Small electronics and appliance factories close moulded cases by hand, one screw at a time. Torque varies, screws get missed and wrists suffer. They need a bench-top gantry robot that takes screws from a separate feeder and drives them at taught places. An operator loads and unloads the work from the front.

The maker sells about 300 a year through dealers. A dealer sets the machine up, teaches the first job and repairs it on site with hand tools, so spares must be ordinary trade parts. The electrics must come out without disturbing the alignment of the axes.

The first job is a case of 98 x 66 x 28 mm. It takes four M3 x 12 pan-head screws (head 5.6 mm) on a 66 x 40 mm pattern, in wells 5 mm deep. The case must be held without marks. Screws arrive by air through a hose of 8 mm outside and 6 mm inside diameter. The room is dry, with plastic dust.

| Need | Target or limit |
|---|---|
| Working field | 300 x 300 x 100 mm |
| Speed | 800 mm/s level, 300 mm/s vertical |
| Work carried, besides its fixture | 8 kg |
| Repeatability at the screw | 0.1 mm |
| Tightening torque | 0.5 N m |
| Bench space, without plugs | 600 wide x 650 deep mm |
| Height, highest position | 900 mm |
| Mass, carried by two people | 55 kg |
| Supply | 220 V, 550 W; air at 5 bar |
| Emergency stop | IEC 60204-1 category 1; nothing drops, work stays held |

# The design

**What moves, and what stands still**

The field is 300 mm square and the work weighs up to 8 kg. Either the bridge travels over a fixed table, or the bridge stands and the table travels under it. I estimate columns, beam and X drive at 11 kg and the X carriage with its head at 9 kg, so a travelling bridge is 20 kg. A saddle, table and fixture come to about 2.7 kg, or 10.7 kg with the work. With 52 N of drive force that is 4.9 m/s² against 2.6 m/s². The table moves in Y. It also carries the case out to the operator: at the front end of travel the fixture lies 56 mm clear of the nozzle's arm.

X sets the width. A 92 mm saddle, two 15 mm buffers, 300 mm of travel and 4 mm of overrun at each end make 430 mm between the columns. The base has the same width, and the columns bolt to its sides.

**Driving X and Y**

A ball screw of 10 mm lead would have to turn at 4,800 rpm for 800 mm/s, far too fast for a stepper. A belt on a 24-tooth, 3 mm pulley moves 72 mm a turn and needs 667 rpm. I count on 0.6 N m from a 57 mm stepper at that speed; over the 11.46 mm pitch radius this is 52 N. Both axes share motor, belt, pulleys, rails and buffers, which keeps a dealer's stock small.

The 15 mm belt stands on edge in a trough between two size 15 rails. The motor plate is sunk into the bed, so the belt pulls only 13.35 mm from the motor's flange. 105 N there is 1.4 N m, close to the 1.5 N m that I allow the shaft. The belt must therefore not be over-tensioned: each run may pull with 56 N at most, yet 105 N of drive needs 52 N. Before release the motor's maker must confirm the shaft's limit, and the dealer needs a tension gauge.

If a table runs away, 10.7 kg at 0.8 m/s brings 3.4 J. A urethane buffer of about 190 N/mm takes that and the motor's push in 6.7 mm, at 1.3 kN. Buffers meet the columns in X and 6 mm end plates in Y.

**Holding the head up**

On a belt like X's, a 5 kg head would take 49 N x 11.46 mm = 0.56 N m just to stay up, nearly half the motor's 1.2 N m. Z gets a 12 x 10 ball screw, which turns at 1,800 rpm for 300 mm/s. With 0.21 N m left at that speed and 90% efficiency it lifts with 120 N; a 5 kg head weighs 49 N. That weight turns the screw back with less than 0.08 N m, and a spring-applied brake holds 0.5 N m.

The worst load is a nozzle coming down on a misplaced case. The motor's 1.2 N m gives 2π x 1.2 x 0.9 / 0.01 = 680 N. The bit is 188 mm in front of the X rail seats and the rails are 45 mm apart, so each of four blocks sees 1.4 kN. On Z, 117 mm from screw to bit over 44 mm between blocks gives 1.8 kN. At the far corner of the field the worst Y block sees 2.5 kN. All are rated 4.61 kN.

**Feeding and pressing a screw**

The nozzle must stand still just over the lid while the bit passes through it, so the bit needs its own slide. A stepper could follow the screw, but it pushes hard and can't feel the thread. I use an air cylinder of 20 mm bore that acts through a coil spring. The piston lands on its own bumper first; after that only spring and driver weight press the bit. With the screw home the spring is 24 mm short of its free length: 0.93 x 24 = 22 N, and 1.35 kg of driver adds 13 N. At the first thread the sum is 43 N.

A 200 W servo turns the bit directly, with 0.64 N m rated at 3,000 rpm. It limits torque and counts turns; an air driver with a clutch would give no record of a stripped thread. A depth sensor confirms that the screw is down.

The hose sticks in an inlet tube that meets the bit's bore at 25 degrees. A 6 mm bore passes the 5.6 mm head. Two sprung jaws catch the screw and open as the bit pushes it through. Every screw rubs here, so the body is hardened 420 stainless and the jaws hardened O1 tool steel.

**Making 300 a year**

Base sides, columns, beam, Y bed, covers, console, Z housing and motor box are long pieces of constant section. They are 6063 extrusions, sawn, then milled or drilled; the profiles bring T-slots, cable chambers and screw ports with them. Rail seats are extruded 0.5 mm proud and milled true. Saddles, table, Y end plates and the head's plates and brackets are milled from 6061. Floor, rear panel, flags, motor plates and the folded brackets of the Z unit are laser-cut steel. Chuck, guide rod and inlet tube are turned from 303 stainless. The harness's window grommets and the X cover ends are sintered PA12, which needs no mould. The fixture is milled nylon and the pad under the clamp's finger turned nylon, so that they don't mark the case.

Joints that set alignment have pairs of 4 mm dowels. Except at the cross members, one stands in a hole and the other in a slot that points at it, so the distance between the pins isn't critical. The columns are hollow, so steel sleeves carry the preload of the beam's screws across the cavity.

**Lines, assembly and service**

The harness rises inside the left column, passes through the end of the beam's rear chamber and rolls with X in a cable chain. The table needs only two 4 mm tubes and a thin pair of leads. They rise in a free bow from a clip on the rear panel.

The Y module is built on the bench with its cross members and lowered onto dowels in the base sides' ledges. The floor is wired separately and screwed on from below. Columns, beam, Z unit and head follow, with the nozzle as the head's last piece; hood, decks and rear panel close the machine. For service the floor comes down with all its electrics while the axes stay put. The feet are on the floor, so the machine must first be propped under its base sides. Hands then work under 48 kg, so stands that bolt to the base sides' T-slots must come with it, their height and spread still to be worked out. Two-channel stop contacts act on a safety relay: the axes brake first, and drive power drops 0.3 s later.

**Check against the brief**

- Field: met, 300 x 300 x 100 mm with 4 mm to each stop. Its middle lies 31 mm in front of the table's middle, and the table is only 140 x 168 mm, so large work needs a carrier plate.
- Speeds and 8 kg: met on paper by the forces above; the steppers' torque at speed on 24 V is to be tested.
- Repeatability: to be tested. A full step is 72/200 = 0.36 mm, so it rests on microstepping and belt friction, and from case to case on the home sensors, as the guard brings a homing with each loading. X, Y and Z have no encoders, and a lost step shows only at homing.
- Torque: the spindle gives 0.64 N m; whether 35 N keeps the bit in the screw's recess at 0.5 N m is to be tested.
- Bench space: met without a guard, about 520 x 564 mm. The cable chain sets the width on the right.
- Height: met without a guard, 775 mm with Z on its upper stop.
- Mass: 48 kg estimated without the guard, which is carried apart; to be weighed.
- Supply: three steppers at 2.8 A and 24 V take 202 W and the spindle 200 W, which leaves about 150 W for small loads and losses. To be measured. Air: met, 5 bar gives the clamp its 86 N, and the feed takes only 2.5 bar, 79 N against 30 N of spring.
- Emergency stop: the 52 N that the motor has at full speed stop 10.7 kg in 66 mm and 0.17 s, before the power drops at 0.3 s. The brake holds Z, the bit lifts and the clamp stays shut. But the safe supply drops brake and drives together, and the head sags until the brake grips: the controller must close it within the 0.3 s, which isn't shown yet. Compliance is to be tested.
- First job: wells of 5 mm are about the limit for these jaws; deeper ones need longer jaws. Whether every screw passes the inlet's bend and lands point first in the jaws is to be tested. Only nylon holds the case. At 4 N a bare steel ball of 2.5 mm would peak at 150 MPa and ABS yields from about 70, so the two ball plungers press through tongues that are milled in the fixture: 9 N on a flat of 8 x 4 mm is 0.3 MPa, and a bevelled top lets the case slide in. A pad in the foot of the steel finger spreads the clamp's 86 N over 12 mm² of the case's rim, which is 7 MPa. Holding it without marks is to be tested.
- Dust: covers and block wipers protect the rails, but the saddles' slots stay open. To be tested.
- Spares: missed in part. Motors, drives, rails, belts and pneumatics are trade parts, but nozzle, jaws, their springs, the driver's spring, the clamp finger's pad and the interface board are our own, and the ball screw's ends are machined to order, so dealers must stock them. The springs must come from a catalogue, force and life worked out anew; will the buyer take the rest as our own spares?
- Service: missed until the stands are worked out. The electrics come out with the axes untouched, but nothing yet holds the machine safely over the dealer's hands. Most repairs need only keys, spanners and screwdrivers; the idlers' bearings, the ball screw's lower bearing and the jaw pins are press fits, and whether a punch and a small puller shift them on site is to be tested.
- Volume: processes suit 300 a year; not costed.

Five more weak spots remain. In a full crash the nozzle arm's joint opens: its two M4 screws sit 6 mm from the edge of the foot, and 680 N x 65 mm / 6 mm is 3.7 kN on each, against about 2.5 kN of preload. At the far corner of the field the lifted Y block also pulls with 2.2 kN, which may fall on one M3 rail screw. The arm's foot must grow downward from 12 to 24 mm in height, and the head plate with it, as the head rail ends 5 mm above the foot. This brings its screws to 1.8 kN each, and the rail screws must be worked out. Nozzle and rails must be checked after a crash. The slots beside the Z cover are open and the slide comes within 10 mm of the brake, so fingers must stay out while it runs. The nozzle can also press a hand with 680 N, so a guard must enclose the axes, its front door locked until drive power is off. The clamp keeps its air then and could catch a finger with 86 N, so it must close only with the door shut. The guard costs a reset and a homing after each loading and must fit the bench space and the height. Five walls of about 0.6 x 0.6 m in 3 mm polycarbonate weigh 6.5 kg; with frame and lock that exceeds the 7 kg left, so it must unbolt and be carried apart. The driver's spring works on every screw; ours is shot peened, which a catalogue spring may not be, and the new one's life is to be tested.

**Hands still unprotected**

Guard, stands, catalogue springs and the arm's higher foot aren't in the model below. They hold up its release, and so do the brake's timing, the rail screws, the motor shaft's limit and the buyer's answer on the other spares.

design.py (build123d, millimetres) builds the pieces and their assembly, and ends with product, the parts list, where each made piece names the folder of its shop programs. Its other words: bodies: what moves as one, the first standing still; joins: how the copies of a body hold; joints: a tree, each at 0 in the pose drawn; stops: copies that meet at the end of a range; loops: pins that close a linkage; couples: gears, screws, belts and cables; followers: pushed along until they touch; springs: their two ends; cables: drawn only; order: each copy with the way it comes from, and how far; show: about six seconds of the product at work; carries: the load of its use; yearly: how many are made in a year; spec: the ratings, loads, sizes and flows of such a product; drives: what moves each axis; tools: tool points with their payload; unit: two parts of one bought reducer or screw. Part 1 of 5:

FILE: design.py
"""Desktop screw locking gantry robot: travel 300 x 300 x 100, one table, one blow-fed servo screwdriver."""

import math
from collections import Counter
from functools import cache

from build123d import *


CUT = Mode.SUBTRACT
RIGHT, LEFT, BACK, FRONT, UP, DOWN = (1, 0, 0), (-1, 0, 0), (0, 1, 0), (0, -1, 0), (0, 0, 1), (0, 0, -1)
BOTH = (-1, 1)

# Metric threads: pitch, clearance hole (ISO 273) and counterbore (DIN 974)
PITCH = {2: 0.4, 3: 0.5, 4: 0.7, 5: 0.8, 6: 1, 8: 1.25}
CLEARANCE = {2: 2.4, 3: 3.4, 4: 4.5, 5: 5.5, 6: 6.6, 8: 9}
COUNTERBORE = {2: 4.4, 3: 6.5, 4: 8, 5: 10, 6: 11}
G18, G18_PITCH = 9.73, 0.907  # pipe thread G1/8
DOWEL_D, DOWEL_L, DOWEL_HOLE, PRESS = 4, 10, 6, 0.02  # ISO 2338 m6; the hole that holds a pin is reamed so much smaller
DOWEL_FLOAT = 1  # the second pin of a pair stands in a slot that is so much longer than wide

# Base
FOOT_H = 20
FOOT_SPOTS = [(s * 155, y) for s in BOTH for y in (66, 462)]
BASE_W, BASE_H = 430, 110
BASE_FRONT, BASE_L = 41, 473
BASE_REAR, BASE_MID, BASE_TOP = BASE_FRONT + BASE_L, BASE_FRONT + BASE_L / 2, FOOT_H + BASE_H
SIDE_T, SIDE_SKIN, SIDE_WALL = 28, 4, 6
SIDE_SLOTS = (22, 96)  # heights of the two T-slots, size 6
SLOT_COVER_L = 340
SIDE_PORTS, SIDE_PORT_IN = (38, 80), 5
SIDE_GROOVE_IN = 12
LEDGE_W, LEDGE_Z, LEDGE_T = 15, 54, 8  # carries the cross members
FLOOR_T, FLOOR_REBATE = 3, 10
FLOOR_TOP = FOOT_H + FLOOR_T
KEY_HOLE_D = 10  # under the screws that tension the Y belt
DECK_T, DECK_Z, DECK_PLAY, DECK_LAP = 3, 125, 0.5, 6
SHEET_T, REAR_T = 2, 3
EDGE_BREAK = 0.4  # on the pieces that are too long for the tumbler
CROSS_L, CROSS_W, CROSS_T, CROSS_Y = 372, 40, 20, (88, 360)
ANGLE_LEG, ANGLE_T, ANGLE_L, ANGLE_HOLE, ANGLE_Z = 25, 3, 20, 15, (42, 112)

# Console; its outline is (y, z) from the front bottom edge
CONSOLE_OUTLINE = [(BASE_FRONT, 0), (BASE_FRONT, BASE_H), (29, BASE_H), (-16, 74), (-16, 53), (0, 41), (0, 0)]
CONSOLE_L = BASE_W - 2 * SHEET_T
CONSOLE_WALL, CONSOLE_FLANGE, CONSOLE_GAP = 3, 6, (30, 80)
CONSOLE_PORTS = [(27, 103, -50), (38, 82, -90), (-12, 63, 0), (38, 28, 90), (4, 4.5, 45)]  # y, z, way of the opening
BUTTON_X, STOP_X = (24, 71, 165), 118
PANEL_Z, PENDANT_X, RESET_X, BUZZER_X, ROCKER_X = 22, -140, 22, 68, 131
ROCKER_CUT, ROCKER_WALL, ROCKER_REBATE = (28.7, 22), 2.4, (26, 12)  # the switch snaps into panels up to 3 thick
DSUB_CUT, DSUB_PITCH = (19.6, 11.4), 25  # D-sub, shell size E

# Bridge
COLUMN_T, COLUMN_W, COLUMN_H, COLUMN_Y = 30, 92, 484, 441
COLUMN_INNER, COLUMN_OUTER, COLUMN_END = 8, 4, 7  # walls
COLUMN_BOLT_Y, COLUMN_CAP_T, COLUMN_CAP_PITCH = 31, 1, 86
COLUMN_DOWEL_Y, BEAM_DOWEL = 40, (24, -7)
SLEEVE = (4.3, 7, COLUMN_T - COLUMN_INNER)  # carries each beam screw's preload across the column's cavity
BEAM_H, BEAM_Z = 96, 457
BEAM_FRONT, BEAM_REAR, BEAM_WALL = 25, -67, 4  # from the rail seat
BEAM_PORT_V = 42.5
BEAM_PORTS = [(s * BEAM_PORT_V, w) for s in BOTH for w in (11, -15, -58)] + [(BEAM_PORT_V, -30)]
X_COVER_H, X_COVER_EDGE, X_COVER_CROWN, X_COVER_SCREW = 72, 7, 11, (238, 15)
COVER_T = 2.5
X_COVER_L, X_COVER_SEAT, END_CAP_WALL, END_CAP_PLAY, END_CAP_SEAT = 484, 9.5, 1.5, 0.3, 11.5
HOOD_L, HOOD_W, HOOD_H, HOOD_U = 96, 60, 21, 166
HARNESS_Y, HARNESS_Z, HARNESS_DROP, HARNESS_WINDOW, COLUMN_ENTRY = 458, 90, -196, (36, 26, 6), (36, 30, 6)
COLUMN_WINDOW, BEAM_WINDOW, WINDOW_Y = (31, 50, 6), (37, 21, 5.5), 463.5  # from the column into the beam, and up to the chain

# The belt axes X and Y share their drive: u along the travel, v across, w up from the rail seat
TRAVEL, OVERTRAVEL = 300, 4  # the buffers touch so far beyond each end of the working travel
BUFFER_D, BUFFER_L, BUFFER_PLATE, BUFFER_STUD, BUFFER_THREAD, BUFFER_W = 15, 15, 2, 6, 9.5, 20
BUFFER_ROOM = 7.5  # a saddle runs free so far past the touch of its buffer
X_POSE, Y_POSE = 150, -123  # the saddles, from mid travel
RAIL_L, RAIL_V, RAIL_HOLES, BLOCK_PITCH = 420, 22.5, 11, 50
RAIL15 = dict(w=15, h=10, pitch=40, top=16, gap=4, block_w=32, block_l=42, steel_l=27, holes=(20, 25), deep=4)  # MGN15C
RAIL12 = dict(w=12, h=8, pitch=25, top=13, gap=3, block_w=27, block_l=34.7, steel_l=22, holes=(15, 20), deep=3.5)  # MGN12C
RAIL_SINK = 4.5
SEAT_STOCK = 0.5  # milled off the extruded rail seats
TROUGH_V, TROUGH_FLOOR, TROUGH_BACK = 15, -17, -24
PULLEY_U, BELT_MID, BELT_W = 183, -6.65, 15
BELT_PITCH, BELT_BACK, BELT_LAND, BELT_TOOTH = 3, 0.8, 0.38, 1.15  # HTD 3M
PULLEY_TEETH, PULLEY_FLANGE_D, PULLEY_FLANGE_T, PULLEY_HUB_D, PULLEY_HUB_L, PULLEY_PLAY = 24, 25, 1.2, 16, 7.5, 1.3
PULLEY_R = PULLEY_TEETH * BELT_PITCH / (2 * math.pi)
IDLER_L = BELT_W + PULLEY_PLAY + 2 * PULLEY_FLANGE_T
STEPPER_S, STEPPER_L, STEPPER_HOLES, STEPPER_PILOT, STEPPER_FLANGE = 56.4, 56, 47.14, 38.1, 5  # NEMA 23
STEPPER_SHAFT_D, STEPPER_SHAFT_L, STEPPER_FLAT, STEPPER_LEAD = 8, 21, 3.5, 48
MOTOR_PLATE, MOTOR_PLATE_SLOT, TENSION = (58, 76, 4), (14, 32.5), 2
MOTOR_SEAT, MOTOR_POCKET, MOTOR_RELIEF = -16, (70, 77, 6.5), (54, 2)  # the motor is sunk into the bed: the belt pulls 13.4 from its flange
TONGUE_L, TONGUE_V, TONGUE_W, TONGUE_POST = 34, (-2, 6), (-15.5, 3.2), 7
TONGUE_LEDGE, TONGUE_STEP, GRIP_L, GROOVES, GROOVE_W, GROOVE_DEPTH = 1, -1, 22, 7, 2, 1.3
TONGUE_SCREWS, CLAMP_SCREW_W = [(-12, 2), (12, 2)], (3.5, 11.5)
FLAG_W, FLAG_BLADE, FLAG_L, FLAG_T, FLAG_PITCH = 21, 18, 20, 1, 12
SENSOR_U, SENSOR_PITCH = -156, 16
SENSOR_WAY_AT, SENSOR_WAY_D = (SENSOR_U + 22, -6), 9
SADDLE_L, SADDLE_RIB = 92, (3, 1.5)  # the blocks of one rail lie against the rib
END_STOP = TRAVEL / 2 + OVERTRAVEL + SADDLE_L / 2 + BUFFER_L

# Standoff under the table's rear buffer and the Z slide's lower one
STANDOFF_M = 4  # both threads, major diameter
STANDOFF_PITCH = 0.7  # thread pitch
STANDOFF_L = 20  # length of the hexagon, the height that it gives
STANDOFF_STUD = 8  # stud length
STANDOFF_AF = 7  # width across flats
STANDOFF_DEPTH = 8  # female thread depth

# Y module, table and fixture
Y_MID, Y_SEAT = 263, 118
BED_FROM, BED_TO, BED_V, BED_PORT = -END_STOP, END_STOP + STANDOFF_L, 45, (42.5, 18)
Y_END_T, Y_SADDLE_T, X_SADDLE_T, SADDLE_RELIEF = 6, 13, 8, 6
Y_COVER_V, Y_COVER_TOP, Y_COVER_SKIRT, Y_COVER_PORT = 56, 37, 24, (52, 33)
TABLE_W, TABLE_L, TABLE_T, TABLE_SEAT = 140, 168, 8, 41
TABLE_GRID, TABLE_SCREW = (25, 25, 5, 7), (63.5, 35)  # M5 grid
FIXTURE_L, FIXTURE_W, FIXTURE_H, FIXTURE_SHIFT = 176, 130, 53, (20, -17)
CASE_L, CASE_W, CASE_H, NEST_DEPTH, NEST_AT = 98, 66, 28, 8, (-25, 4)
CASE_HOLES, LID_SINK, WELL_DEPTH, LID_GRIP = (66, 40), 1.5, 5, 4  # wells and clearance holes in the lid
WORK_SCREW_L, WORK_HEAD_D = 12, 5.6  # the screws that are driven: ISO 7045 M3 x 12
NEST_PLAY, NEST_R, NEST_LEAD, NEST_LEAD_ANGLE = 0.5, 5.5, 2, 30  # the play lies at the left and the rear
PLUNGER_Y, PLUNGER_Z = 21, 3
PAD_W, PAD_T, PAD_ROOT, PAD_ROOM = 8, 2, 16, 4  # tongues between plungers and case: rooted so far under the nest's floor, with so much room all round
FIXTURE_GRIP, FIXTURE_WASHER, FIXTURE_BORE = 22, (5.3, 15, 1.2), 16  # ISO 7093 M5: 13 MPa on the nylon at 2 N m
NOTCH_X, NOTCH_Y, NOTCH_Z = 54, (-12, 34), 22
CLAMP_AT, CLAMP_BODY, CLAMP_STROKE, CLAMP_RESERVE = (69, 10), (24, 30, 45), 15, 2  # the finger meets the case with stroke in reserve
CLAMP_OUT, CLAMP_LIFT = CLAMP_BODY[2] + 1 + CLAMP_RESERVE, CLAMP_STROKE - CLAMP_RESERVE
CLAMP_WASHER, CLAMP_BORE = (4.3, 12, 1), 13  # ISO 7093 M4: 13 MPa on the nylon at 1 N m
CLAMP_GROOVE, FINGER_T = (10.4, 9.5), 5
FINGER_OUTLINE = [(4, 0), (4, 32), (-47, 32), (-50, 29), (-50, 6), (-36, 6), (-30, 0)]
FINGER_PAD = (5, 3, 2.5, 4)  # diameter and length of its head, then of its stem
STANDING_SCREW_AT = (47, -3)  # stands beside the finger and carries nothing

# Z unit; from the middle of the housing's rear bottom edge
Z_DOWN, Z_UP = 10, 90
Z_REAR, Z_BOTTOM = 381, 365
HOUSING_W, HOUSING_D, HOUSING_H, HOUSING_BACK, HOUSING_WALL = 86, 43, 267, 8, 6
HOUSING_SCREW = (32, 44)
CAP_T, CAP_SCREWS = 7, [(s * x, y) for s in BOTH for x, y in ((38, -4), (39.3, -39))]
Z_COVER_W, Z_COVER_Y, Z_COVER_T = 72, -60, 4
BOX_D, BOX_H, BOX_WALL, BOX_RIBS = 74, 80, 3, (10, 41, 52)
BOX_PORTS = [(s * 38.5, y) for s in BOTH for y in (4.5, BOX_D - 4.5)]
Z_RAIL_L, Z_RAIL_X, Z_RAIL_Z, Z_RAIL_HOLES = 220, -20, 130, 6
Z_SHOULDER_X, BLOCK_SEAT_X = Z_RAIL_X + RAIL15["w"] / 2, (-3.5, 35)  # milled in one set-up with the rail seat
SCREW_AT, SCREW_D, SCREW_LEAD, SCREW_L, SCREW_SHOULDER = (13, -32), 12, 10, 190, 219  # ball screw
NUT_D, NUT_L, NUT_FLANGE, NUT_PCD = 24, 30, (40, 30, 10), 32
BEARING_BLOCK_H, RETAINER_HOLES, RETAINER_T = 20, (25, 27), 3
BEARING_NIP = 0.3  # the outer rings stand proud of the block, so that the retainer clamps them
BRAKE_D, BRAKE_L, BRAKE_PCD = 46, 25, 40
Z_BELT_C, Z_BELT_W, Z_MOTOR_Z = 72, 9, 244
Z_MOTOR_Y = SCREW_AT[1] + math.sqrt(Z_BELT_C**2 - SCREW_AT[0] ** 2)
BOX_ENTRY_D, BOX_ENTRIES = 14, [(Z_MOTOR_Y - 2, 10), (22, 68)]  # for the cables
SLIDE_W, SLIDE_H, SLIDE_D, SLIDE_Z = 90, 56, 42, 42
SLIDE_GAP = Z_COVER_W + 2  # between its arms
SLIDE_PAD_H, SLIDE_PAD_T, SLIDE_BLOCKS = 86, 10.5, (26, 70)
SLIDE_BUFFER_AT = (Z_RAIL_X, -26)  # the slide's two buffers meet the end caps
SLIDE_RELIEF = STANDOFF_L + BUFFER_L + OVERTRAVEL + Z_DOWN - SLIDE_Z
LONG_STANDOFF_L = HOUSING_H - BUFFER_L - OVERTRAVEL - Z_UP - SLIDE_H - SLIDE_Z  # under the upper buffer
Z_FLAG_Z, Z_FLAG_L = SLIDE_PAD_H - 5, 26
Z_SENSOR_Z = SLIDE_Z + Z_UP + Z_FLAG_Z + Z_FLAG_L

# Cable chain
LINK_PITCH, LINK_H, LINK_W, LINK_WALL, LINK_TURN = 20, 20, 40, 2, 22.5
LINK_STOPS = (-4.5, 27)  # where the cross bars of two links meet
LINKS_LOW, LINKS_BEND, LINKS_HIGH = 18, 7, 3
CHAIN_X, CHAIN_Y, CHAIN_LIFT = -142, 476, 1

# Folded sheet: (y, z) along the middle of its thickness
MID = SHEET_T / 2
HOOD_FOLD = [(s * y, z) for s in BOTH for y, z in [(HOOD_W / 2 + MID, HOOD_H + MID), (HOOD_W / 2 + MID, MID), (BEAM_H / 2, MID)][::s]]
MOTOR_BRACKET_FOLD = [(MID, -31), (MID, MID), (69, MID)]
CHAIN_BRACKET_T = 3
CHAIN_BRACKET_FOLD = [(CHAIN_BRACKET_T / 2, -23), (CHAIN_BRACKET_T / 2, CHAIN_BRACKET_T / 2), (42, CHAIN_BRACKET_T / 2)]

# Screwing head; from the middle of the spindle motor's flange
HEAD_Y, HEAD_Z = 232, 384
FEED_DOWN, FEED_UP, CUSHION = 15, 60, 19
REGISTER, REGISTER_PLAY = 1, 0.3  # grooves for the head rail and its blocks, which lie against the right flanks
Z_PLATE_W, Z_PLATE_T, Z_PLATE_Z, Z_PLATE_X = 96, 8, (-23, 83), 41
Z_PLATE_HOLE, Z_PLATE_SLOTS = 35, (1, 66)
HEAD_PLATE_W, HEAD_PLATE_T, HEAD_PLATE_Y, HEAD_PLATE_Z, HEAD_PLATE_NOTCH = 72, 10, 65, (-121, 111), (17, 78)
HEAD_RAIL_L, HEAD_RAIL_Z, HEAD_RAIL_HOLES, HEAD_BLOCKS = 215, 3.5, 9, (-5.5, 29.5)
BACK_PLATE_W, BACK_PLATE_T, BACK_PLATE_Z, BACK_PLATE_WING = 34, 12, (-18, 54), 22
BACK_PLATE_Y = HEAD_PLATE_Y + 2 * REGISTER - RAIL12["top"] - BACK_PLATE_T
MOUNT_W, MOUNT_T, MOUNT_EAR = 62, 12, 43
SERVO_S, SERVO_L, SERVO_PCD, SERVO_PILOT, SERVO_FLANGE = 60, 76, 70, 50, 7  # 60 mm servo frame
SERVO_SHAFT_D, SERVO_SHAFT_L, SERVO_FLAT = 14, 30, 6.5
CHUCK_OUTLINE = [(11, -6), (11, -33), (5, -38), (5, -42), (6.5, -42), (6.5, -59)]  # radius, height
CHUCK_SCREWS = [(-16, SERVO_FLAT), (-25, SERVO_FLAT), (-47, 1.5), (-54, 1.5)]  # height, and the flat that each bears on
BIT_D, BIT_L = 4, 145
CYLINDER_AT, CYLINDER_Z = (33, 47), 111
CYLINDER_BORE, CYLINDER_TUBE, CYLINDER_CAP, CYLINDER_CAP_L, CYLINDER_L, CYLINDER_NOSE = 20, 21.3, 26, 15, 166, 14
CYLINDER_THREAD, ROD_D, ROD_THREAD_Z, ROD_THREAD_L = 22, 8, 35, 20
CYLINDER_STROKE, PISTON_L, PISTON_STOP = 80, 17.5, 49  # the piston lands on its bumper at the end of the down stroke
GUIDE_D, GUIDE_STEM, GUIDE_WASHER, GUIDE_HEAD_H = 10, 8, (4.3, 12, 1), 3.8
GUIDE_SHOULDER, GUIDE_THREAD, GUIDE_DRILL = 10, 18, 20
SPRING_D, SPRING_WIRE, SPRING_L, SPRING_FREE, SPRING_COILS = 14, 1.1, 31, 48.5, 7.5  # 0.93 N/mm
SPRING_SEAT_D, SPRING_SINK, SPRING_SEAT_MOUTH = 15, 3, 9  # its foot stands in the motor mount
STOP_BRACKET_T, DAMPER_Z, UP_STOP_Z, DAMPER_STROKE = 10, -70, 74, 7
DEPTH_SENSOR_T, DEPTH_SENSOR_HOLES, DEPTH_SETTING = 6, (-20, -12), 2.5
ARM_W, ARM_T, ARM_FOOT, ARM_NOSE, ARM_SLIT = 18, 12, (56, 12), 15, 1.5
SWITCH_BOW, TUBE_BOW = [(-8, 66, 213), (16, 68, 203)], [(-2, 79, 204), (34, 79, 172)]  # the slack of the lead and the tube to the cylinder's top, for the top of Z
POWER_PLUG, ENCODER_PLUG, BOOT_L, BOOT_GAP = (10, 10, 32), (14, 14, 22), 15, 1

# Nozzle; from the point where the inlet meets the bit's bore
NOZZLE_Z, NOZZLE_TOP, NOZZLE_BOTTOM, NOZZLE_W, NOZZLE_T = -151, 30, -3, 16, 20
STEM_D, STEM_PLAY, FEED_BORE = 8, 0.02, 6  # the bore passes an M3 pan head
INLET_ANGLE, INLET_D, INLET_SEAT, INLET_FACE, INLET_L = 25, 8, 23, 31, 38
HOSE_SOCKET_D, HOSE_SOCKET_L, HOSE_GRIP, HOSE_FUNNEL = 9.5, 12, 7.9, (6.8, 3)  # grips a PU hose 8 x 6, whose end butts over a funnel
JAW_TIP, JAW_TIP_D, JAW_TAIL, JAW_W, JAW_IN, JAW_PIN, JAW_OPEN = -25, 5.5, 25, 5, 5.5, (7.7, 10), 4.5
JAW_KNEE, JAW_GAP = (5.5, -19), 0.5  # the point works so far over the lid
JAW_PIN_D, JAW_ROOT_R = 2, 0.5
JAW_SEAT, JAW_THROAT, JAW_BORE_END, RAMP_ANGLE, RAMP_L = -20, 3.2, -19.4, 30, 1.5  # the head lands on two flat ramps, the throat aims the shank
JAW_SPRING_D, JAW_SPRING_WIRE, JAW_SPRING_Y, JAW_SPRING_Z, JAW_SPRING_FREE, JAW_SPRING_COILS = 3, 0.35, (2.9, 8.3), 20.5, 7.5, 6
SEATED = 1 - WELL_DEPTH - JAW_GAP + NOZZLE_Z + JAW_TIP + SERVO_SHAFT_L + BIT_L  # the driver's travel when a screw is home
STARTED = SEATED + WORK_SCREW_L - LID_GRIP  # and when its tip meets the pilot hole

# Electrics on the floor: width, length, height and screw pattern
SUPPLY = (115, 215, 30, (50, 150))
STEP_DRIVE = (75, 118, 34, (30, 111))
SERVO_DRIVE = (85, 150, 36, (60, 142))
CONTROLLER = (90, 120, 26, (60, 112))
RELAY = (34, 76, 32, (0, 68))
RELAY_WAYS = {"mains in": -2, "mains out": -1, "24 V in": 0, "24 V out": 1, "coil and mirror": 2}
SAFETY_RELAY = (36, 100, 26, (0, 92))
FILTER = (36, 68, 28, (0, 60))
BOARD, BOARD_HOLES, BOARD_LIFT = (80, 130, 1.6), (70, 120), 5
BOARD_PLUGS = {
    **{name: (x, -56) for name, x in zip(("stopped", "start", "buzzer", "home", "feed"), range(-24, 25, 12))},
    **{name: (-31, y) for name, y in zip(("clamp switch", "y home", "x home", "z home", "depth", "down switch", "up switch"), range(-42, 43, 14))},
    **{name: (x, 56) for name, x in zip(("brake", "clamp valve", "feed valve", "feeder"), (-22, -11, 0, 17))},
    "supply": (30, 40), "controller": (30, -16), "logic": (8, -28), "fan": (8, -16), "safety relay": (8, -4),
}
VALVE_H = 18
EARTH_BAR, EARTH_WAYS = (8, 86, 9), (14, 5)
FAN_AT, INLET_AT, FEEDER_AT = (80, 80), (150, 92), (-20, 60)  # on the rear panel
REGULATOR_AT, THRUST_AT, AIR_HOLE_AT = (-163, 100), (-85, 100), (-105, 39)  # on the rear panel
LINE_CLIP_AT, LINE_CLIP_D, LINE_CLIP_T, LINE_CLIP_SCREW = (-113, 120), 8, 1.2, 12  # on the rear panel
LINE_RISE, LINE_LEAN, LINE_BOW = 60, 35, 45  # the table's tubes and leads rise over the clip and bow forward: their slack for the front end of Y

# Ball plungers of the nest
BALL_PLUNGER_D = 4  # thread, M
BALL_PLUNGER_L = 9  # body length, without the nose
BALL_PLUNGER_NOSE = 2.5  # ball diameter
BALL_PLUNGER_S = 0.8  # stroke; the nose stands out as far
BALL_PLUNGER_SLOT = 0.6  # screwdriver slot's width; 0 with a hexagon socket
BALL_PLUNGER_HEX = 0  # hexagon socket across flats; 0 with a slot
BALL_PLUNGER_DEEP = 0.7  # depth of the slot or socket

# Pins of the jaws, ISO 8752
SPRING_PIN_D = 2  # nominal diameter: that of the drilled hole
SPRING_PIN_L = 16  # length
SPRING_PIN_WALL = 0.4  # wall thickness
SPRING_PIN_CHAMFER = 0.45  # length of the tapered ends
SPRING_PIN_SLOT = 0.24  # slot width, fitted


# ---------------------------------------------------------------- frames and fixings


def facing(way, at=(0, 0, 0), x=None):
    """A frame at a point whose z points that way."""
    return Plane(origin=at, z_dir=way, x_dir=x or (BACK if abs(way[0]) == 1 else RIGHT)).location


def spots(frame, way, points):
    return [frame * facing(way, p) for p in points]


def corners(x, y, z=0):
    """The corners of a centred pattern; two if one pitch is nought."""
    return sorted({(a * x / 2 + 0.0, b * y / 2 + 0.0, z) for a in BOTH for b in BOTH})


def row(count, pitch):
    return [(k - (count - 1) / 2) * pitch for k in range(count)]


def ring(d, angles, z=0):
    return [(d / 2 * math.cos(math.radians(a)), d / 2 * math.sin(math.radians(a)), z) for a in angles]


def point(frame, *at):
    return [round(v, 3) for v in (frame * Pos(*at)).position] if at else point(frame, 0, 0, 0)


def axis_of(frame, way=UP):
    return [round(v, 6) for v in (frame * Pos(*way)).position - frame.position]


class Screws:
    """A set of like screws. Each place lies under a head; grip is what the screw passes before its thread, sink its counterbore.

    Set screws, and all screws on the moving bodies and the motors, go in with medium thread lock.
    """

    KINDS = {"ISO4762": "Cap screw", "ISO7380": "Button screw", "ISO7045": "Pan screw", "ISO4026": "Set screw", "ISO4017": "Hexagon screw"}
    sets, counted = [], Counter()

    def __init__(self, standard, d, length, places, grip=0, sink=0, thread=None, body="frame"):
        self.standard, self.d, self.length, self.places, self.grip, self.sink, self.body = standard, d, length, places, grip, sink, body
        self.thread = length - grip + 2 * PITCH[d] if thread is None else thread
        self.piece = f"{self.KINDS[standard]} M{d}x{length}"
        self.copies = [f"{self.piece}-{self.counted[self.piece] + k + 1}" for k in range(len(places))]
        self.counted[self.piece] += len(places)
        self.sets.append(self)


def rail_screws(rails, holes, body="frame"):
    """The screws of size 15 rails."""
    seat = RAIL15["h"] - RAIL_SINK
    return Screws("ISO4762", 3, 12, [r * Pos(u, 0, seat) for r in rails for u in holes], seat, thread=8, body=body)


class BeltAxis:
    """Where the parts of one belt axis lie."""

    def __init__(self, frame, pose, body, saddle_t, block_screw, tongue_screw):
        self.frame, self.pose = frame, pose
        self.rails = [frame * Pos(0, s * RAIL_V, 0) for s in BOTH]
        self.blocks = [rail * Pos(pose + u, 0, 0) for rail in self.rails for u in row(2, BLOCK_PITCH)]
        self.saddle = frame * Pos(pose, 0, 0)
        self.saddle_ends = [self.saddle * facing((s, 0, 0), (s * SADDLE_L / 2, 0, BUFFER_W)) for s in BOTH]
        self.motor_plate = frame * Pos(PULLEY_U, 0, MOTOR_SEAT - MOTOR_PLATE[2])
        self.motor = self.motor_plate * Rot(0, 0, -90)
        self.pulley = frame * Pos(PULLEY_U, 0, BELT_MID - IDLER_L / 2) * Rot(0, 0, -90)
        self.idler = frame * Pos(-PULLEY_U, 0, BELT_MID - IDLER_L / 2)
        self.bearings = [self.idler, self.idler * Pos(0, 0, IDLER_L - 4)]
        self.shims = [self.idler * Pos(0, 0, -1), self.idler * Pos(0, 0, IDLER_L)]
        self.belt = frame * Pos(0, 0, BELT_MID)
        self.clamp = self.saddle * facing(FRONT, (0, PULLEY_R + BELT_BACK + SHEET_T, 0))
        self.flag = self.saddle * facing(FRONT, (0, TONGUE_V[0], 9), LEFT)
        self.sensor = frame * Pos(SENSOR_U, TONGUE_V[0] - FLAG_T / 2, TROUGH_FLOOR)
        self.rail_screws = rail_screws(self.rails, row(RAIL_HOLES, RAIL15["pitch"]))
        grip = block_screw - 3.5
        self.block_screws = Screws("ISO4762", 3, block_screw, [b * Pos(*p) for b in self.blocks for p in corners(*RAIL15["holes"], RAIL15["top"] + grip)], grip, saddle_t - grip, body=body)
        grip = saddle_t - 4.5
        self.tongue_screws = Screws("ISO4762", 4, tongue_screw, [self.saddle * Pos(*p, RAIL15["top"] + grip) for p in TONGUE_SCREWS], grip, 4.5, thread=9, body=body)
        self.clamp_screws = Screws("ISO4762", 2, 12, spots(self.clamp, UP, [(0, w, 12) for w in CLAMP_SCREW_W]), 12 - SHEET_T, 5, body=body)
        self.flag_screws = Screws("ISO7380", 3, 6, [self.flag * Pos(*p) for p in corners(FLAG_PITCH, 0, FLAG_T)], FLAG_T, thread=8, body=body)
        self.sensor_screws = Screws("ISO7380", 3, 8, [self.sensor * Pos(*p) for p in corners(SENSOR_PITCH, 0, 2)], 2)
        self.motor_screws = Screws("ISO4762", 4, 10, spots(self.motor, DOWN, corners(STEPPER_HOLES, STEPPER_HOLES, -STEPPER_FLANGE)), STEPPER_FLANGE)
        self.plate_screws = Screws("ISO4762", 4, 10, spots(self.motor_plate, DOWN, corners(2 * MOTOR_PLATE_SLOT[0], 2 * MOTOR_PLATE_SLOT[1])), MOTOR_PLATE[2])
        self.axle = Screws("ISO4762", 5, 30, [self.idler * Pos(0, 0, IDLER_L + 1)], IDLER_L + 2)


def link_turn(k, moved=0):
    """The angle at the chain's pin k, with the carriage moved along x."""
    first = LINKS_LOW + moved / (2 * LINK_PITCH)
    return LINK_TURN * max(0, min(k + 1, first + LINKS_BEND + 1) - max(k, first))


SIDE_R, SIDE_L = Pos(BASE_W / 2, BASE_MID, FOOT_H), Pos(-BASE_W / 2, BASE_MID, FOOT_H)
FLOOR = Pos(0, BASE_MID, FOOT_H)
REAR = facing(FRONT, (0, BASE_REAR + REAR_T, 0))
CROSSES = [Pos(0, y, FOOT_H + LEDGE_Z) for y in CROSS_Y]
DECKS = [Pos(0, BASE_MID, DECK_Z), Pos(0, BASE_MID, DECK_Z + DECK_T) * Rot(0, 180, 0)]
CONSOLE = Pos(0, 0, FOOT_H)
CHEEKS = [CONSOLE * facing(RIGHT, (x, 0, 0)) for x in (-BASE_W / 2, CONSOLE_L / 2)]
ANGLES = [Pos(s * (BASE_W / 2 - SIDE_T), BASE_FRONT, z) * Rot(0, 90 + 90 * s, 0) for s in BOTH for z in ANGLE_Z]
SLOPE_TOP, SLOPE_END = Vector(0, *CONSOLE_OUTLINE[2]), Vector(0, *CONSOLE_OUTLINE[3])
SLOPE_ANGLE = (SLOPE_TOP - SLOPE_END).get_angle(Vector(BACK))
SLOPE = Pos((SLOPE_TOP + SLOPE_END) / 2) * Rot(SLOPE_ANGLE, 0, 0)
PANEL = facing(FRONT, (0, 0, PANEL_Z))
BUTTONS, STOP = [CONSOLE * SLOPE * Pos(x, 0, 0) for x in BUTTON_X], CONSOLE * SLOPE * Pos(STOP_X, 0, 0)
PENDANT, RESET, BUZZER, ROCKER = (CONSOLE * PANEL * Pos(x, 0, 0) for x in (PENDANT_X, RESET_X, BUZZER_X, ROCKER_X))
COLUMN_R, COLUMN_L = Pos(BASE_W / 2, COLUMN_Y, FOOT_H), Pos(-BASE_W / 2, COLUMN_Y, FOOT_H)
COLUMN_CAPS = [Pos(s * (BASE_W + COLUMN_T) / 2, COLUMN_Y, FOOT_H + COLUMN_H) for s in BOTH]
COLUMN_FEET = [facing((s, 0, 0), (s * BASE_W / 2, COLUMN_Y + t * COLUMN_BOLT_Y, FOOT_H + z)) for s in BOTH for t in BOTH for z in SIDE_SLOTS]
SLOT_COVERS = [facing((s, 0, 0), (s * BASE_W / 2, BASE_FRONT + SLOT_COVER_L / 2, FOOT_H + z)) for s in BOTH for z in SIDE_SLOTS]

Y_AXIS = BeltAxis(facing(UP, (0, Y_MID, Y_SEAT), BACK), Y_POSE, "table", Y_SADDLE_T, 10, 16)
X_AXIS = BeltAxis(facing(FRONT, (0, COLUMN_Y - COLUMN_W / 2 + BEAM_FRONT, BEAM_Z)), X_POSE, "carriage", X_SADDLE_T, 8, 10)
AXES = (Y_AXIS, X_AXIS)
Y_ENDS = [Y_AXIS.frame * facing(way, (u, 0, 0), across) for way, u, across in ((LEFT, BED_FROM, FRONT), (RIGHT, BED_TO, BACK))]
X_COVER = X_AXIS.frame * Pos(0, 0, BEAM_FRONT)
X_COVER_ENDS = [X_COVER, X_COVER * Rot(0, 0, 180)]
HOOD = X_AXIS.frame * Pos(HOOD_U, 0, BEAM_REAR) * Rot(180, 0, 0)
TABLE = Pos(0, Y_MID + Y_POSE, Y_SEAT + TABLE_SEAT)
FIXTURE = TABLE * Pos(*FIXTURE_SHIFT, TABLE_T)
CASE = FIXTURE * Pos(*NEST_AT, FIXTURE_H - NEST_DEPTH)
PADS = [CASE * facing(RIGHT, (-CASE_L / 2 - NEST_PLAY, PLUNGER_Y, PLUNGER_Z)), CASE * facing(FRONT, (0, CASE_W / 2 + NEST_PLAY, PLUNGER_Z))]
PLUNGERS = [pad * Pos(0, 0, -PAD_T) for pad in PADS]
CLAMP = FIXTURE * Pos(*CLAMP_AT, NOTCH_Z)
CLAMP_PORTS = [CLAMP * facing(RIGHT, (CLAMP_BODY[0] / 2, 0, z)) * Rot(0, 0, turn) for z, turn in ((10, 40), (31, 40))]
FINGER = CLAMP * facing(FRONT, (0, 0, CLAMP_OUT))
FINGER_FOOT = facing(BACK, (-47.5, FINGER_OUTLINE[4][1], FINGER_T / 2))  # in the finger's frame, over the middle of the case's rim

Z_UNIT = Pos(X_POSE, Z_REAR, Z_BOTTOM)
TOP_CAP, BOTTOM_CAP = Z_UNIT * Pos(0, 0, HOUSING_H), Z_UNIT * Pos(0, 0, -CAP_T)
Z_COVER, BOX = Z_UNIT * Pos(0, Z_COVER_Y, -CAP_T), Z_UNIT * Pos(0, 0, HOUSING_H - BOX_H)
LID = BOX * Pos(0, 0, -SHEET_T)
Z_RAIL = Z_UNIT * facing(FRONT, (Z_RAIL_X, -HOUSING_BACK, Z_RAIL_Z), UP)
Z_SLIDE = Z_UNIT * Pos(0, -HOUSING_BACK - RAIL15["top"], SLIDE_Z)
Z_BLOCKS = [Z_RAIL * Pos(SLIDE_Z + z - Z_RAIL_Z, 0, 0) for z in SLIDE_BLOCKS]
BALL_SCREW, BALL_NUT = Z_UNIT * Pos(*SCREW_AT, SCREW_SHOULDER), Z_UNIT * Pos(*SCREW_AT, SLIDE_Z + SLIDE_H)
RETAINER = BALL_SCREW * Pos(0, 0, 16)
BEARING_BLOCK = RETAINER * Pos(0, 0, -BEARING_NIP - BEARING_BLOCK_H)
BRAKE = Z_UNIT * Pos(*SCREW_AT, 0)
Z_MOTOR_BRACKET = Z_UNIT * Pos(0, 0, Z_MOTOR_Z)
Z_MOTOR = Z_MOTOR_BRACKET * Pos(0, Z_MOTOR_Y, 0) * Rot(0, 0, -90)
Z_PULLEYS = [Z_MOTOR * Pos(0, 0, 2), Z_UNIT * Pos(*SCREW_AT, Z_MOTOR_Z + 2) * Rot(0, 0, 180)]
Z_BELT = Pos((Z_PULLEYS[0].position + Z_PULLEYS[1].position) / 2) * Pos(0, 0, PULLEY_HUB_L + PULLEY_FLANGE_T + (Z_BELT_W + PULLEY_PLAY) / 2) * Rot(0, 0, math.degrees(math.acos(-SCREW_AT[0] / Z_BELT_C)))
Z_FLAG = Z_SLIDE * facing(FRONT, (Z_RAIL_X, -SLIDE_PAD_T, Z_FLAG_Z))
Z_SENSOR = Z_UNIT * facing(RIGHT, (HOUSING_WALL - HOUSING_W / 2, -35, Z_SENSOR_Z), UP)
SLIDE_ENDS = [Z_SLIDE * facing(way, (*SLIDE_BUFFER_AT, z)) for way, z in ((DOWN, SLIDE_RELIEF), (UP, SLIDE_H))]
BUFFERS = [
    Y_AXIS.saddle_ends[0], Y_AXIS.saddle_ends[1] * Pos(0, 0, STANDOFF_L), *X_AXIS.saddle_ends,
    SLIDE_ENDS[0] * Pos(0, 0, STANDOFF_L), SLIDE_ENDS[1] * Pos(0, 0, LONG_STANDOFF_L),
]

LINKS = [Pos(CHAIN_X, CHAIN_Y, BEAM_Z + BEAM_H / 2 + CHAIN_LIFT + LINK_H / 2)]
for pin in range(1, LINKS_LOW + LINKS_BEND + LINKS_HIGH + 1):
    LINKS.append(LINKS[-1] * Pos(LINK_PITCH, 0, 0) * Rot(0, -link_turn(pin), 0))
CHAIN_ANCHOR, CHAIN_END = LINKS[0] * Pos(-LINK_PITCH, 0, 0), LINKS.pop()
CHAIN_BRACKET = Pos(point(CHAIN_END, 16, 0, 0)[0], Z_REAR + BOX_D, CHAIN_END.position.Z - LINK_H / 2 - CHAIN_LIFT - CHAIN_BRACKET_T)

HEAD = Pos(X_POSE, HEAD_Y, HEAD_Z)
HEAD_PLATE = HEAD * facing(FRONT, (0, HEAD_PLATE_Y + HEAD_PLATE_T, 0))
Z_PLATE = HEAD_PLATE * Pos(0, 0, -Z_PLATE_T)
HEAD_RAIL = HEAD * facing(FRONT, (0, HEAD_PLATE_Y + REGISTER, HEAD_RAIL_Z), UP)
FEED_BLOCKS = [HEAD_RAIL * Pos(z - HEAD_RAIL_Z, 0, 0) for z in HEAD_BLOCKS]
BACK_PLATE = HEAD * facing(FRONT, (0, BACK_PLATE_Y + BACK_PLATE_T, 0))
CYLINDER_BRACKET = HEAD * Pos(*CYLINDER_AT, CYLINDER_Z)
CYLINDER = CYLINDER_BRACKET * Rot(0, 0, 15)
CYLINDER_PORTS = [CYLINDER * facing(RIGHT, (CYLINDER_CAP / 2 - 1, 0, z), way) for z, way in ((8, UP), (CYLINDER_L - 8, (0, 1, -1)))]
CYLINDER_SWITCHES = [CYLINDER * Pos(0, 0, z) * Rot(0, 0, 25) for z in (62, 132)]
ROD = HEAD * Pos(*CYLINDER_AT, 0)
SPRING_FOOT = ROD * Pos(0, 0, -SPRING_SINK)
STOP_BRACKETS = [ROD * Pos(0, 0, DAMPER_Z), HEAD * Pos(-CYLINDER_AT[0], CYLINDER_AT[1], UP_STOP_Z) * Rot(0, 180, 0)]
DAMPER = ROD * Pos(0, 0, -MOUNT_T - GUIDE_HEAD_H - FEED_DOWN - DAMPER_STROKE - 1)  # 1 mm of its stroke is left when the piston lands
UP_STOP = HEAD * Pos(-CYLINDER_AT[0], CYLINDER_AT[1], FEED_UP)
# The steel head of the motor mount's left screw passes 1 mm over the sensor, and its edge reaches the sensing spot as a screw seats
DEPTH_SENSOR = HEAD * facing(FRONT, (-19.5, HEAD_PLATE_Y, SEATED - MOUNT_T / 2 - 3.5))
ARM = HEAD * Pos(0, 0, HEAD_PLATE_Z[0])
NOZZLE = HEAD * Pos(0, 0, NOZZLE_Z)
INLET = Rot(0, -INLET_ANGLE, 0)
JAWS = [NOZZLE, NOZZLE * Rot(0, 0, 180)]
RAMP = Pos(0, FEED_BORE / 4, JAW_SEAT - (WORK_HEAD_D / 2 - FEED_BORE / 4) / math.tan(math.radians(RAMP_ANGLE))) * Rot(90 - RAMP_ANGLE, 0, 0)
ENCODER_PLUG_AT, POWER_PLUG_AT = HEAD * Pos(-10, -62, 101), HEAD * Pos(-4, -44, 102)

SUPPLY_AT = Pos(118, 312, FLOOR_TOP)
STEP_DRIVES = [Pos(-128, y, FLOOR_TOP) for y in (138, 260, 382)]
SERVO_DRIVE_AT, CONTROLLER_AT = Pos(5, 305, FLOOR_TOP) * Rot(0, 0, 180), Pos(118, 138, FLOOR_TOP) * Rot(0, 0, 180)
RELAY_AT, FILTER_AT = Pos(65, 462, FLOOR_TOP) * Rot(0, 0, 180), Pos(120, 462, FLOOR_TOP) * Rot(0, 0, 180)
SAFETY_RELAY_AT = Pos(-64, 270, FLOOR_TOP)
BOARD_AT = Pos(-5, 140, FLOOR_TOP + BOARD_LIFT)
VALVES = [Pos(-105, 476, FLOOR_TOP + VALVE_H * k) for k in range(2)]
HARNESS_GROMMET = facing(LEFT, (SIDE_T - BASE_W / 2, HARNESS_Y, HARNESS_Z))
COLUMN_GROMMET = facing(LEFT, (-BASE_W / 2, WINDOW_Y, BEAM_Z))
BEAM_GROMMET = facing(DOWN, (HARNESS_DROP + 2.5, WINDOW_Y, BEAM_Z + BEAM_H / 2), BACK)
EARTH = Pos(168, 465, FLOOR_TOP)
EARTH_LUGS = {name: facing(way, at, Vector(way).cross(Vector(lead))) for name, way, at, lead in (
    ("console", BACK, (90, BASE_FRONT, 110), RIGHT),
    ("left side", RIGHT, (SIDE_T - BASE_W / 2, 450, 56), FRONT),
    ("beam", BACK, point(X_AXIS.frame, 140, 0, TROUGH_BACK), LEFT),
    ("left deck", DOWN, (-120, 500, DECK_Z), FRONT),
    ("right deck", DOWN, (120, 500, DECK_Z), FRONT),
    ("right side", LEFT, (BASE_W / 2 - SIDE_T, 420, 90), BACK),
    ("left column", RIGHT, (COLUMN_OUTER - COLUMN_T - BASE_W / 2, HARNESS_Y + 12, BEAM_Z + 13), DOWN),
    ("rear panel", FRONT, (150, BASE_REAR, 35), UP))}
CARRIAGE_LUG = BOX * facing(LEFT, (-HOUSING_W / 2, 62, 38), DOWN)
LINE_CLIP = REAR * Pos(*LINE_CLIP_AT, 0) * Rot(0, 180, 0)
FAN = REAR * Pos(*FAN_AT, REAR_T)
MAINS_INLET, FEEDER, REGULATOR, THRUST, AIR_GROMMET = (REAR * Pos(*at, 0) * Rot(0, 180, 0) for at in (INLET_AT, FEEDER_AT, REGULATOR_AT, THRUST_AT, AIR_HOLE_AT))
BOXES = [*((at, STEP_DRIVE) for at in STEP_DRIVES), (SERVO_DRIVE_AT, SERVO_DRIVE), (CONTROLLER_AT, CONTROLLER), (RELAY_AT, RELAY), (SAFETY_RELAY_AT, SAFETY_RELAY), (FILTER_AT, FILTER)]

FLOOR_SCREWS = Screws("ISO7380", 4, 10, spots(FLOOR, DOWN, [(s * (BASE_W / 2 - 19), y, 0) for s in BOTH for y in row(4, 140)]), FLOOR_T)
SUPPLY_SCREWS = Screws("ISO7380", 4, 6, spots(SUPPLY_AT, DOWN, corners(*SUPPLY[3], -FLOOR_T)), FLOOR_T)  # the supply takes 3 mm of screw at most
BOX_SCREWS = Screws("ISO7380", 3, 6, [at * Pos(s * size[3][0] / 2, s * size[3][1] / 2, 3) for at, size in BOXES for s in BOTH], 3)
BOARD_SCREWS = Screws("ISO7380", 3, 10, spots(BOARD_AT, UP, corners(*BOARD_HOLES, BOARD[2])), BOARD[2] + BOARD_LIFT)
VALVE_SCREWS = Screws("ISO4762", 3, 40, spots(VALVES[1], UP, [(s * 8, -9, VALVE_H) for s in BOTH]), 2 * VALVE_H)
EARTH_BAR_SCREWS = Screws("ISO4762", 3, 12, spots(EARTH, UP, corners(0, EARTH_BAR[1] - 8, EARTH_BAR[2])), EARTH_BAR[2])
LUG_SCREWS = Screws("ISO7380", 3, 4, [lug * Pos(0, 0, 1) for lug in EARTH_LUGS.values()], 1, thread=7)
CARRIAGE_LUG_SCREW = Screws("ISO7380", 3, 4, [CARRIAGE_LUG * Pos(0, 0, 1)], 1, body="carriage")
LINE_CLIP_SCREWS = Screws("ISO7380", 4, 6, [LINE_CLIP * Pos(LINE_CLIP_SCREW, 0, 2 * LINE_CLIP_T)], 2 * LINE_CLIP_T)
CROSS_SCREWS = Screws("ISO4762", 5, 20, [at * Pos(*p) for at in CROSSES for p in corners(CROSS_L - 14, 20, 13)], 13, CROSS_T - 13)
BED_SCREWS = Screws("ISO4762", 6, 25, [p for at in CROSSES for p in spots(at, DOWN, corners(2 * RAIL_V + 2, 0, 7))], CROSS_T - 7, 7)
CONSOLE_SCREWS = Screws("ISO7380", 4, 10, [at * facing(BACK, (ANGLE_HOLE, ANGLE_T, 0)) for at in ANGLES], ANGLE_T)
ANGLE_SCREWS = Screws("ISO7380", 4, 10, [at * facing(RIGHT, (ANGLE_T, ANGLE_HOLE, 0)) for at in ANGLES], ANGLE_T)
CHEEK_SCREWS = Screws("ISO7045", 3, 10, [CONSOLE * facing((s, 0, 0), (s * BASE_W / 2, y, z)) for s in BOTH for y, z, _ in CONSOLE_PORTS], SHEET_T)
PENDANT_SCREWS = Screws("ISO7380", 3, 4, spots(PENDANT, UP, corners(DSUB_PITCH, 0, 1)), 1)
REAR_SCREWS = Screws("ISO7380", 4, 10, spots(REAR, DOWN, [(s * (BASE_W / 2 - SIDE_PORT_IN), FOOT_H + z, 0) for s in BOTH for z in SIDE_PORTS]), REAR_T)
FAN_SCREWS = Screws("ISO4762", 3, 18, spots(FAN, UP, corners(50, 50, 15)), 15)
INLET_SCREWS = Screws("ISO7380", 3, 6, spots(MAINS_INLET, UP, corners(40, 0, 3)) + spots(REGULATOR, UP, [(s * 19, 10, 3) for s in BOTH]), 3)
COLUMN_BOLTS = Screws("ISO4762", 6, 16, [at * Pos(0, 0, COLUMN_INNER) for at in COLUMN_FEET], COLUMN_INNER, COLUMN_T - COLUMN_INNER)
BEAM_SCREWS = Screws("ISO7380", 4, 40, [X_AXIS.frame * facing((s, 0, 0), (s * (BASE_W / 2 + COLUMN_T), *p)) for s in BOTH for p in BEAM_PORTS], COLUMN_T)
COLUMN_CAP_SCREWS = Screws("ISO7380", 3, 8, [at * Pos(*p) for at in COLUMN_CAPS for p in corners(0, COLUMN_CAP_PITCH, COLUMN_CAP_T)], COLUMN_CAP_T)
X_COVER_SCREWS = Screws("ISO7045", 3, 20, spots(X_COVER, UP, corners(2 * X_COVER_SCREW[0], 2 * X_COVER_SCREW[1], END_CAP_SEAT)), END_CAP_SEAT, 2)
HOOD_SCREWS = Screws("ISO7380", 3, 6, spots(HOOD, UP, corners(60, 86, SHEET_T)), SHEET_T, thread=5)
Y_END_SCREWS = Screws("ISO4762", 3, 12, [end * Pos(s * v, w, 3) for end in Y_ENDS for s in BOTH for v, w in (BED_PORT, Y_COVER_PORT)], 3, Y_END_T - 3)
TABLE_SCREWS = Screws("ISO4762", 4, 12, spots(TABLE, UP, corners(2 * TABLE_SCREW[0], 2 * TABLE_SCREW[1], 3.5)), 3.5, TABLE_T - 3.5, body="table")
FIXTURE_SCREWS = Screws("ISO4762", 5, 30, spots(TABLE * Pos(0, -TABLE_GRID[1] / 2, TABLE_T), UP, corners(2 * TABLE_GRID[0], TABLE_GRID[1], FIXTURE_GRIP + FIXTURE_WASHER[2])), FIXTURE_GRIP + FIXTURE_WASHER[2], body="table")
CLAMP_SCREWS = Screws("ISO4762", 4, 20, spots(CLAMP, DOWN, corners(0, 22, -13)), 13, NOTCH_Z - 13, body="table")
FINGER_SCREWS = Screws("ISO7380", 4, 10, spots(FINGER, UP, [(-4, z, FINGER_T) for z in (8, 22)]), FINGER_T, body="finger")
STANDING_SCREW = Screws("ISO4762", 5, 25, [FIXTURE * Pos(*STANDING_SCREW_AT, FIXTURE_H + 13)], 13, body="table")
HOUSING_SCREWS = Screws("ISO4762", 4, 10, spots(Z_UNIT * facing(FRONT, (0, 0, BEAM_Z - Z_BOTTOM)), UP, corners(2 * HOUSING_SCREW[0], 2 * HOUSING_SCREW[1], 3)), 3, HOUSING_BACK - 3, body="carriage")
Z_RAIL_SCREWS = rail_screws([Z_RAIL], row(Z_RAIL_HOLES, RAIL15["pitch"]), "carriage")

Z_BLOCK_SCREWS_LOW = Screws("ISO4762", 3, 25, spots(Z_BLOCKS[0], UP, corners(*RAIL15["holes"], RAIL15["top"] + 21.5)), 21.5, 12.5, body="head")
Z_BLOCK_SCREWS_HIGH = Screws("ISO4762", 3, 10, spots(Z_BLOCKS[1], UP, corners(*RAIL15["holes"], RAIL15["top"] + 6.5)), 6.5, SLIDE_PAD_T - 6.5, body="head")
Z_FLAG_SCREWS = Screws("ISO7380", 3, 6, spots(Z_FLAG, UP, corners(FLAG_PITCH, 0, FLAG_T)), FLAG_T, body="head")
Z_SENSOR_SCREWS = Screws("ISO7045", 3, 12, spots(Z_SENSOR, DOWN, corners(SENSOR_PITCH, 0, -HOUSING_WALL)), HOUSING_WALL + 2, body="carriage")
NUT_SCREWS = Screws("ISO4762", 4, 20, spots(BALL_NUT, UP, ring(NUT_PCD, (45, 135, 225, 315), NUT_FLANGE[2])), NUT_FLANGE[2], body="head")
RETAINER_SCREWS = Screws("ISO7380", 3, 10, spots(RETAINER, UP, corners(*RETAINER_HOLES, RETAINER_T)), RETAINER_T + BEARING_NIP, body="carriage")
BEARING_BLOCK_SCREWS = Screws("ISO4762", 4, 16, spots(Z_UNIT, BACK, [(x, SHEET_T, SCREW_SHOULDER + 1) for x in (1.5, 29)]), SHEET_T + HOUSING_BACK, body="carriage")
Z_BRACKET_SCREW = Screws("ISO7380", 4, 10, spots(Z_UNIT, BACK, [(-29, SHEET_T, SCREW_SHOULDER + 1)]), SHEET_T, body="carriage")
Z_MOTOR_SCREWS = Screws("ISO4762", 4, 12, spots(Z_MOTOR, UP, corners(STEPPER_HOLES, STEPPER_HOLES, SHEET_T)), body="carriage")
BRAKE_SCREWS = Screws("ISO4762", 3, 30, spots(BRAKE, UP, ring(BRAKE_PCD, (90, 210, 330), BRAKE_L)), BRAKE_L, thread=CAP_T, body="carriage")
BOTTOM_CAP_SCREWS = Screws("ISO4762", 3, 10, spots(BOTTOM_CAP, DOWN, [(*p, 3.5) for p in CAP_SCREWS]), CAP_T - 3.5, 3.5, body="carriage")
TOP_CAP_SCREWS = Screws("ISO4762", 3, 10, spots(TOP_CAP, UP, [(*p, 3.5) for p in CAP_SCREWS + BOX_PORTS]), 3.5, CAP_T - 3.5, body="carriage")
LID_SCREWS = Screws("ISO7380", 3, 8, spots(LID, DOWN, [(*p, 0) for p in BOX_PORTS]), SHEET_T, body="carriage")
Z_COVER_SCREWS = Screws("ISO7380", 3, 10, spots(Z_COVER, FRONT, [(s * 15, -Z_COVER_T, z) for s in BOTH for z in (CAP_T / 2, HOUSING_H + 1.5 * CAP_T)]), Z_COVER_T, body="carriage")
SADDLE_CLIP = Z_UNIT * facing(LEFT, (-HOUSING_W / 2, -20, 245), UP)
CLIP_SCREWS = Screws("ISO7380", 3, 8, spots(SADDLE_CLIP, UP, corners(30, 0, 2)), 2, body="carriage")
ANCHOR_SCREWS = Screws("ISO7380", 3, 6, spots(CHAIN_ANCHOR, UP, [(x, -15.5, LINK_WALL - LINK_H / 2) for x in (-12, -4)]), LINK_WALL + CHAIN_LIFT)
CHAIN_END_SCREWS = Screws("ISO7380", 3, 6, spots(CHAIN_END, DOWN, [(x, 15.5, LINK_H / 2 - LINK_WALL) for x in (24, 32)]), LINK_WALL + CHAIN_LIFT, body="carriage")
CHAIN_BRACKET_SCREWS = Screws("ISO7380", 3, 6, spots(CHAIN_BRACKET, BACK, [(x, CHAIN_BRACKET_T, -16) for x in row(3, 14)]), CHAIN_BRACKET_T, body="carriage")
Z_PLATE_SCREWS = Screws("ISO4762", 4, 12, spots(Z_PLATE, UP, [(s * Z_PLATE_X, z, 3.5) for s in BOTH for z in (Z_PLATE_HOLE, Z_PLATE_SLOTS[1])]), 3.5, Z_PLATE_T - 3.5, body="head")
HEAD_PLATE_SCREWS = Screws("ISO4762", 5, 12, spots(HEAD_PLATE * Pos(0, 32, 0), UP, corners(48, 48, 4.5)), 4.5, HEAD_PLATE_T - 4.5, body="head")
HEAD_RAIL_SCREWS = Screws("ISO4762", 3, 10, [HEAD_RAIL * Pos(u, 0, RAIL12["h"] - RAIL_SINK) for u in row(HEAD_RAIL_HOLES, RAIL12["pitch"])], RAIL12["h"] - RAIL_SINK, thread=HEAD_PLATE_T, body="head")
FEED_BLOCK_SCREWS = Screws("ISO4762", 3, 10, [b * Pos(*p) for b in FEED_BLOCKS for p in corners(*RAIL12["holes"], RAIL12["top"] + 7)], 7, BACK_PLATE_T - REGISTER - 7, body="driver")
MOUNT_SCREWS = Screws("ISO4762", 4, 20, spots(BACK_PLATE, DOWN, [(s * 17.5, -MOUNT_T / 2, 0) for s in BOTH]), BACK_PLATE_T, body="driver")
SERVO_SCREWS = Screws("ISO4762", 5, 16, spots(HEAD, UP, ring(SERVO_PCD, (45, 135, 225, 315), SERVO_FLANGE)), SERVO_FLANGE, thread=MOUNT_T, body="driver")
GUIDE_SCREW = Screws("ISO4017", 4, 10, spots(ROD, DOWN, [(0, 0, -MOUNT_T - GUIDE_WASHER[2])]), GUIDE_WASHER[2], body="rod")  # its flat head strikes the damper
CYLINDER_BRACKET_SCREWS = Screws("ISO4762", 4, 40, spots(Z_PLATE, BACK, [(x, CYLINDER_Z, Z_PLATE_T / 2) for x in (23, 32)]), CYLINDER_Z - Z_PLATE_Z[1], body="head")
STOP_BRACKET_SCREWS = Screws("ISO4762", 3, 12, [at * facing(BACK, (x, HEAD_PLATE_Y - CYLINDER_AT[1] + 5, 0)) for at in STOP_BRACKETS for x in (-10, -2)], 5, HEAD_PLATE_T - 5, body="head")
DEPTH_SENSOR_SCREWS = Screws("ISO4762", 3, 10, [DEPTH_SENSOR * Pos(0, z, 3) for z in DEPTH_SENSOR_HOLES], 3, thread=HEAD_PLATE_T, body="head")
ARM_SCREWS = Screws("ISO4762", 4, 12, spots(ARM, BACK, [(s * 19, HEAD_PLATE_Y + 5.5, ARM_T / 2) for s in BOTH]), 5.5, HEAD_PLATE_T - 5.5, body="head")
ARM_CLAMP_SCREW = Screws("ISO4762", 3, 12, spots(ARM, RIGHT, [(5, -9, ARM_T / 2)]), 5, ARM_W / 2 - 5, thread=ARM_W / 2, body="head")
RIM_HOLES, HUB_HOLES = ([facing(way, (0, 0, z)) for way in (BACK, RIGHT)] for z in (IDLER_L / 2, PULLEY_HUB_L / 2))
PULLEYS = {"y motor": (Y_AXIS.pulley, RIM_HOLES), "x motor": (X_AXIS.pulley, RIM_HOLES), "z motor": (Z_PULLEYS[0], HUB_HOLES), "z screw": (Z_PULLEYS[1], HUB_HOLES)}
PULLEY_SCREWS = [Screws("ISO4026", 4, 4, [at * hole * Pos(0, 0, r + 4) for hole, r in zip(holes, (STEPPER_FLAT, STEPPER_SHAFT_D / 2))], body=body) for body, (at, holes) in PULLEYS.items()]
CHUCK_SET_SCREWS = Screws("ISO4026", 4, 4, spots(HEAD, LEFT, [(-flat - 4, 0, z) for z, flat in CHUCK_SCREWS]), body="spindle")

# Dowels set X square to Y, the ball screw true to its rail, the nozzle on the bit's axis and the fixture on the table
TABLE_DOWELS = spots(TABLE, UP, corners(2 * TABLE_SCREW[0], 0))
HOUSING_DOWELS = spots(Z_UNIT, FRONT, [(12, 0, BEAM_Z - Z_BOTTOM + s * HOUSING_SCREW[1]) for s in BOTH])
HEAD_DOWELS = spots(HEAD_PLATE * Pos(0, 32, 0), UP, corners(48, 0))
FIXTURE_DOWELS = spots(TABLE * Pos(0, -TABLE_GRID[1] / 2, TABLE_T), UP, corners(4 * TABLE_GRID[0], 0))
LEFT_LEDGE_DOWELS, RIGHT_LEDGE_DOWELS = ([at * Pos(s * (CROSS_L / 2 - 7), 0, 0) for at in CROSSES] for s in BOTH)
BED_DOWELS = [at * facing(DOWN, (RAIL_V, 12, CROSS_T)) for at in CROSSES]
LEFT_FOOT_DOWELS, RIGHT_FOOT_DOWELS = (spots(at, way, corners(0, 2 * COLUMN_DOWEL_Y, LEDGE_Z - LEDGE_T / 2)) for at, way in ((COLUMN_L, LEFT), (COLUMN_R, RIGHT)))
LEFT_BEAM_DOWELS, RIGHT_BEAM_DOWELS = (spots(X_AXIS.frame, (s, 0, 0), [(s * BASE_W / 2, t * BEAM_DOWEL[0], BEAM_DOWEL[1]) for t in BOTH]) for s in BOTH)
BLOCK_DOWELS = spots(Z_UNIT, BACK, [(x, -HOUSING_BACK, SCREW_SHOULDER + 10) for x in (31, 6)])
CAP_DOWELS = spots(Z_UNIT, DOWN, [(s * 28, -HOUSING_BACK / 2, 0) for s in BOTH])
MOUNT_DOWELS = spots(HEAD, BACK, [(s * 11, BACK_PLATE_Y, -MOUNT_T / 2) for s in BOTH])
ARM_DOWELS = spots(ARM, BACK, [(s * 11, HEAD_PLATE_Y, ARM_T / 2) for s in BOTH])
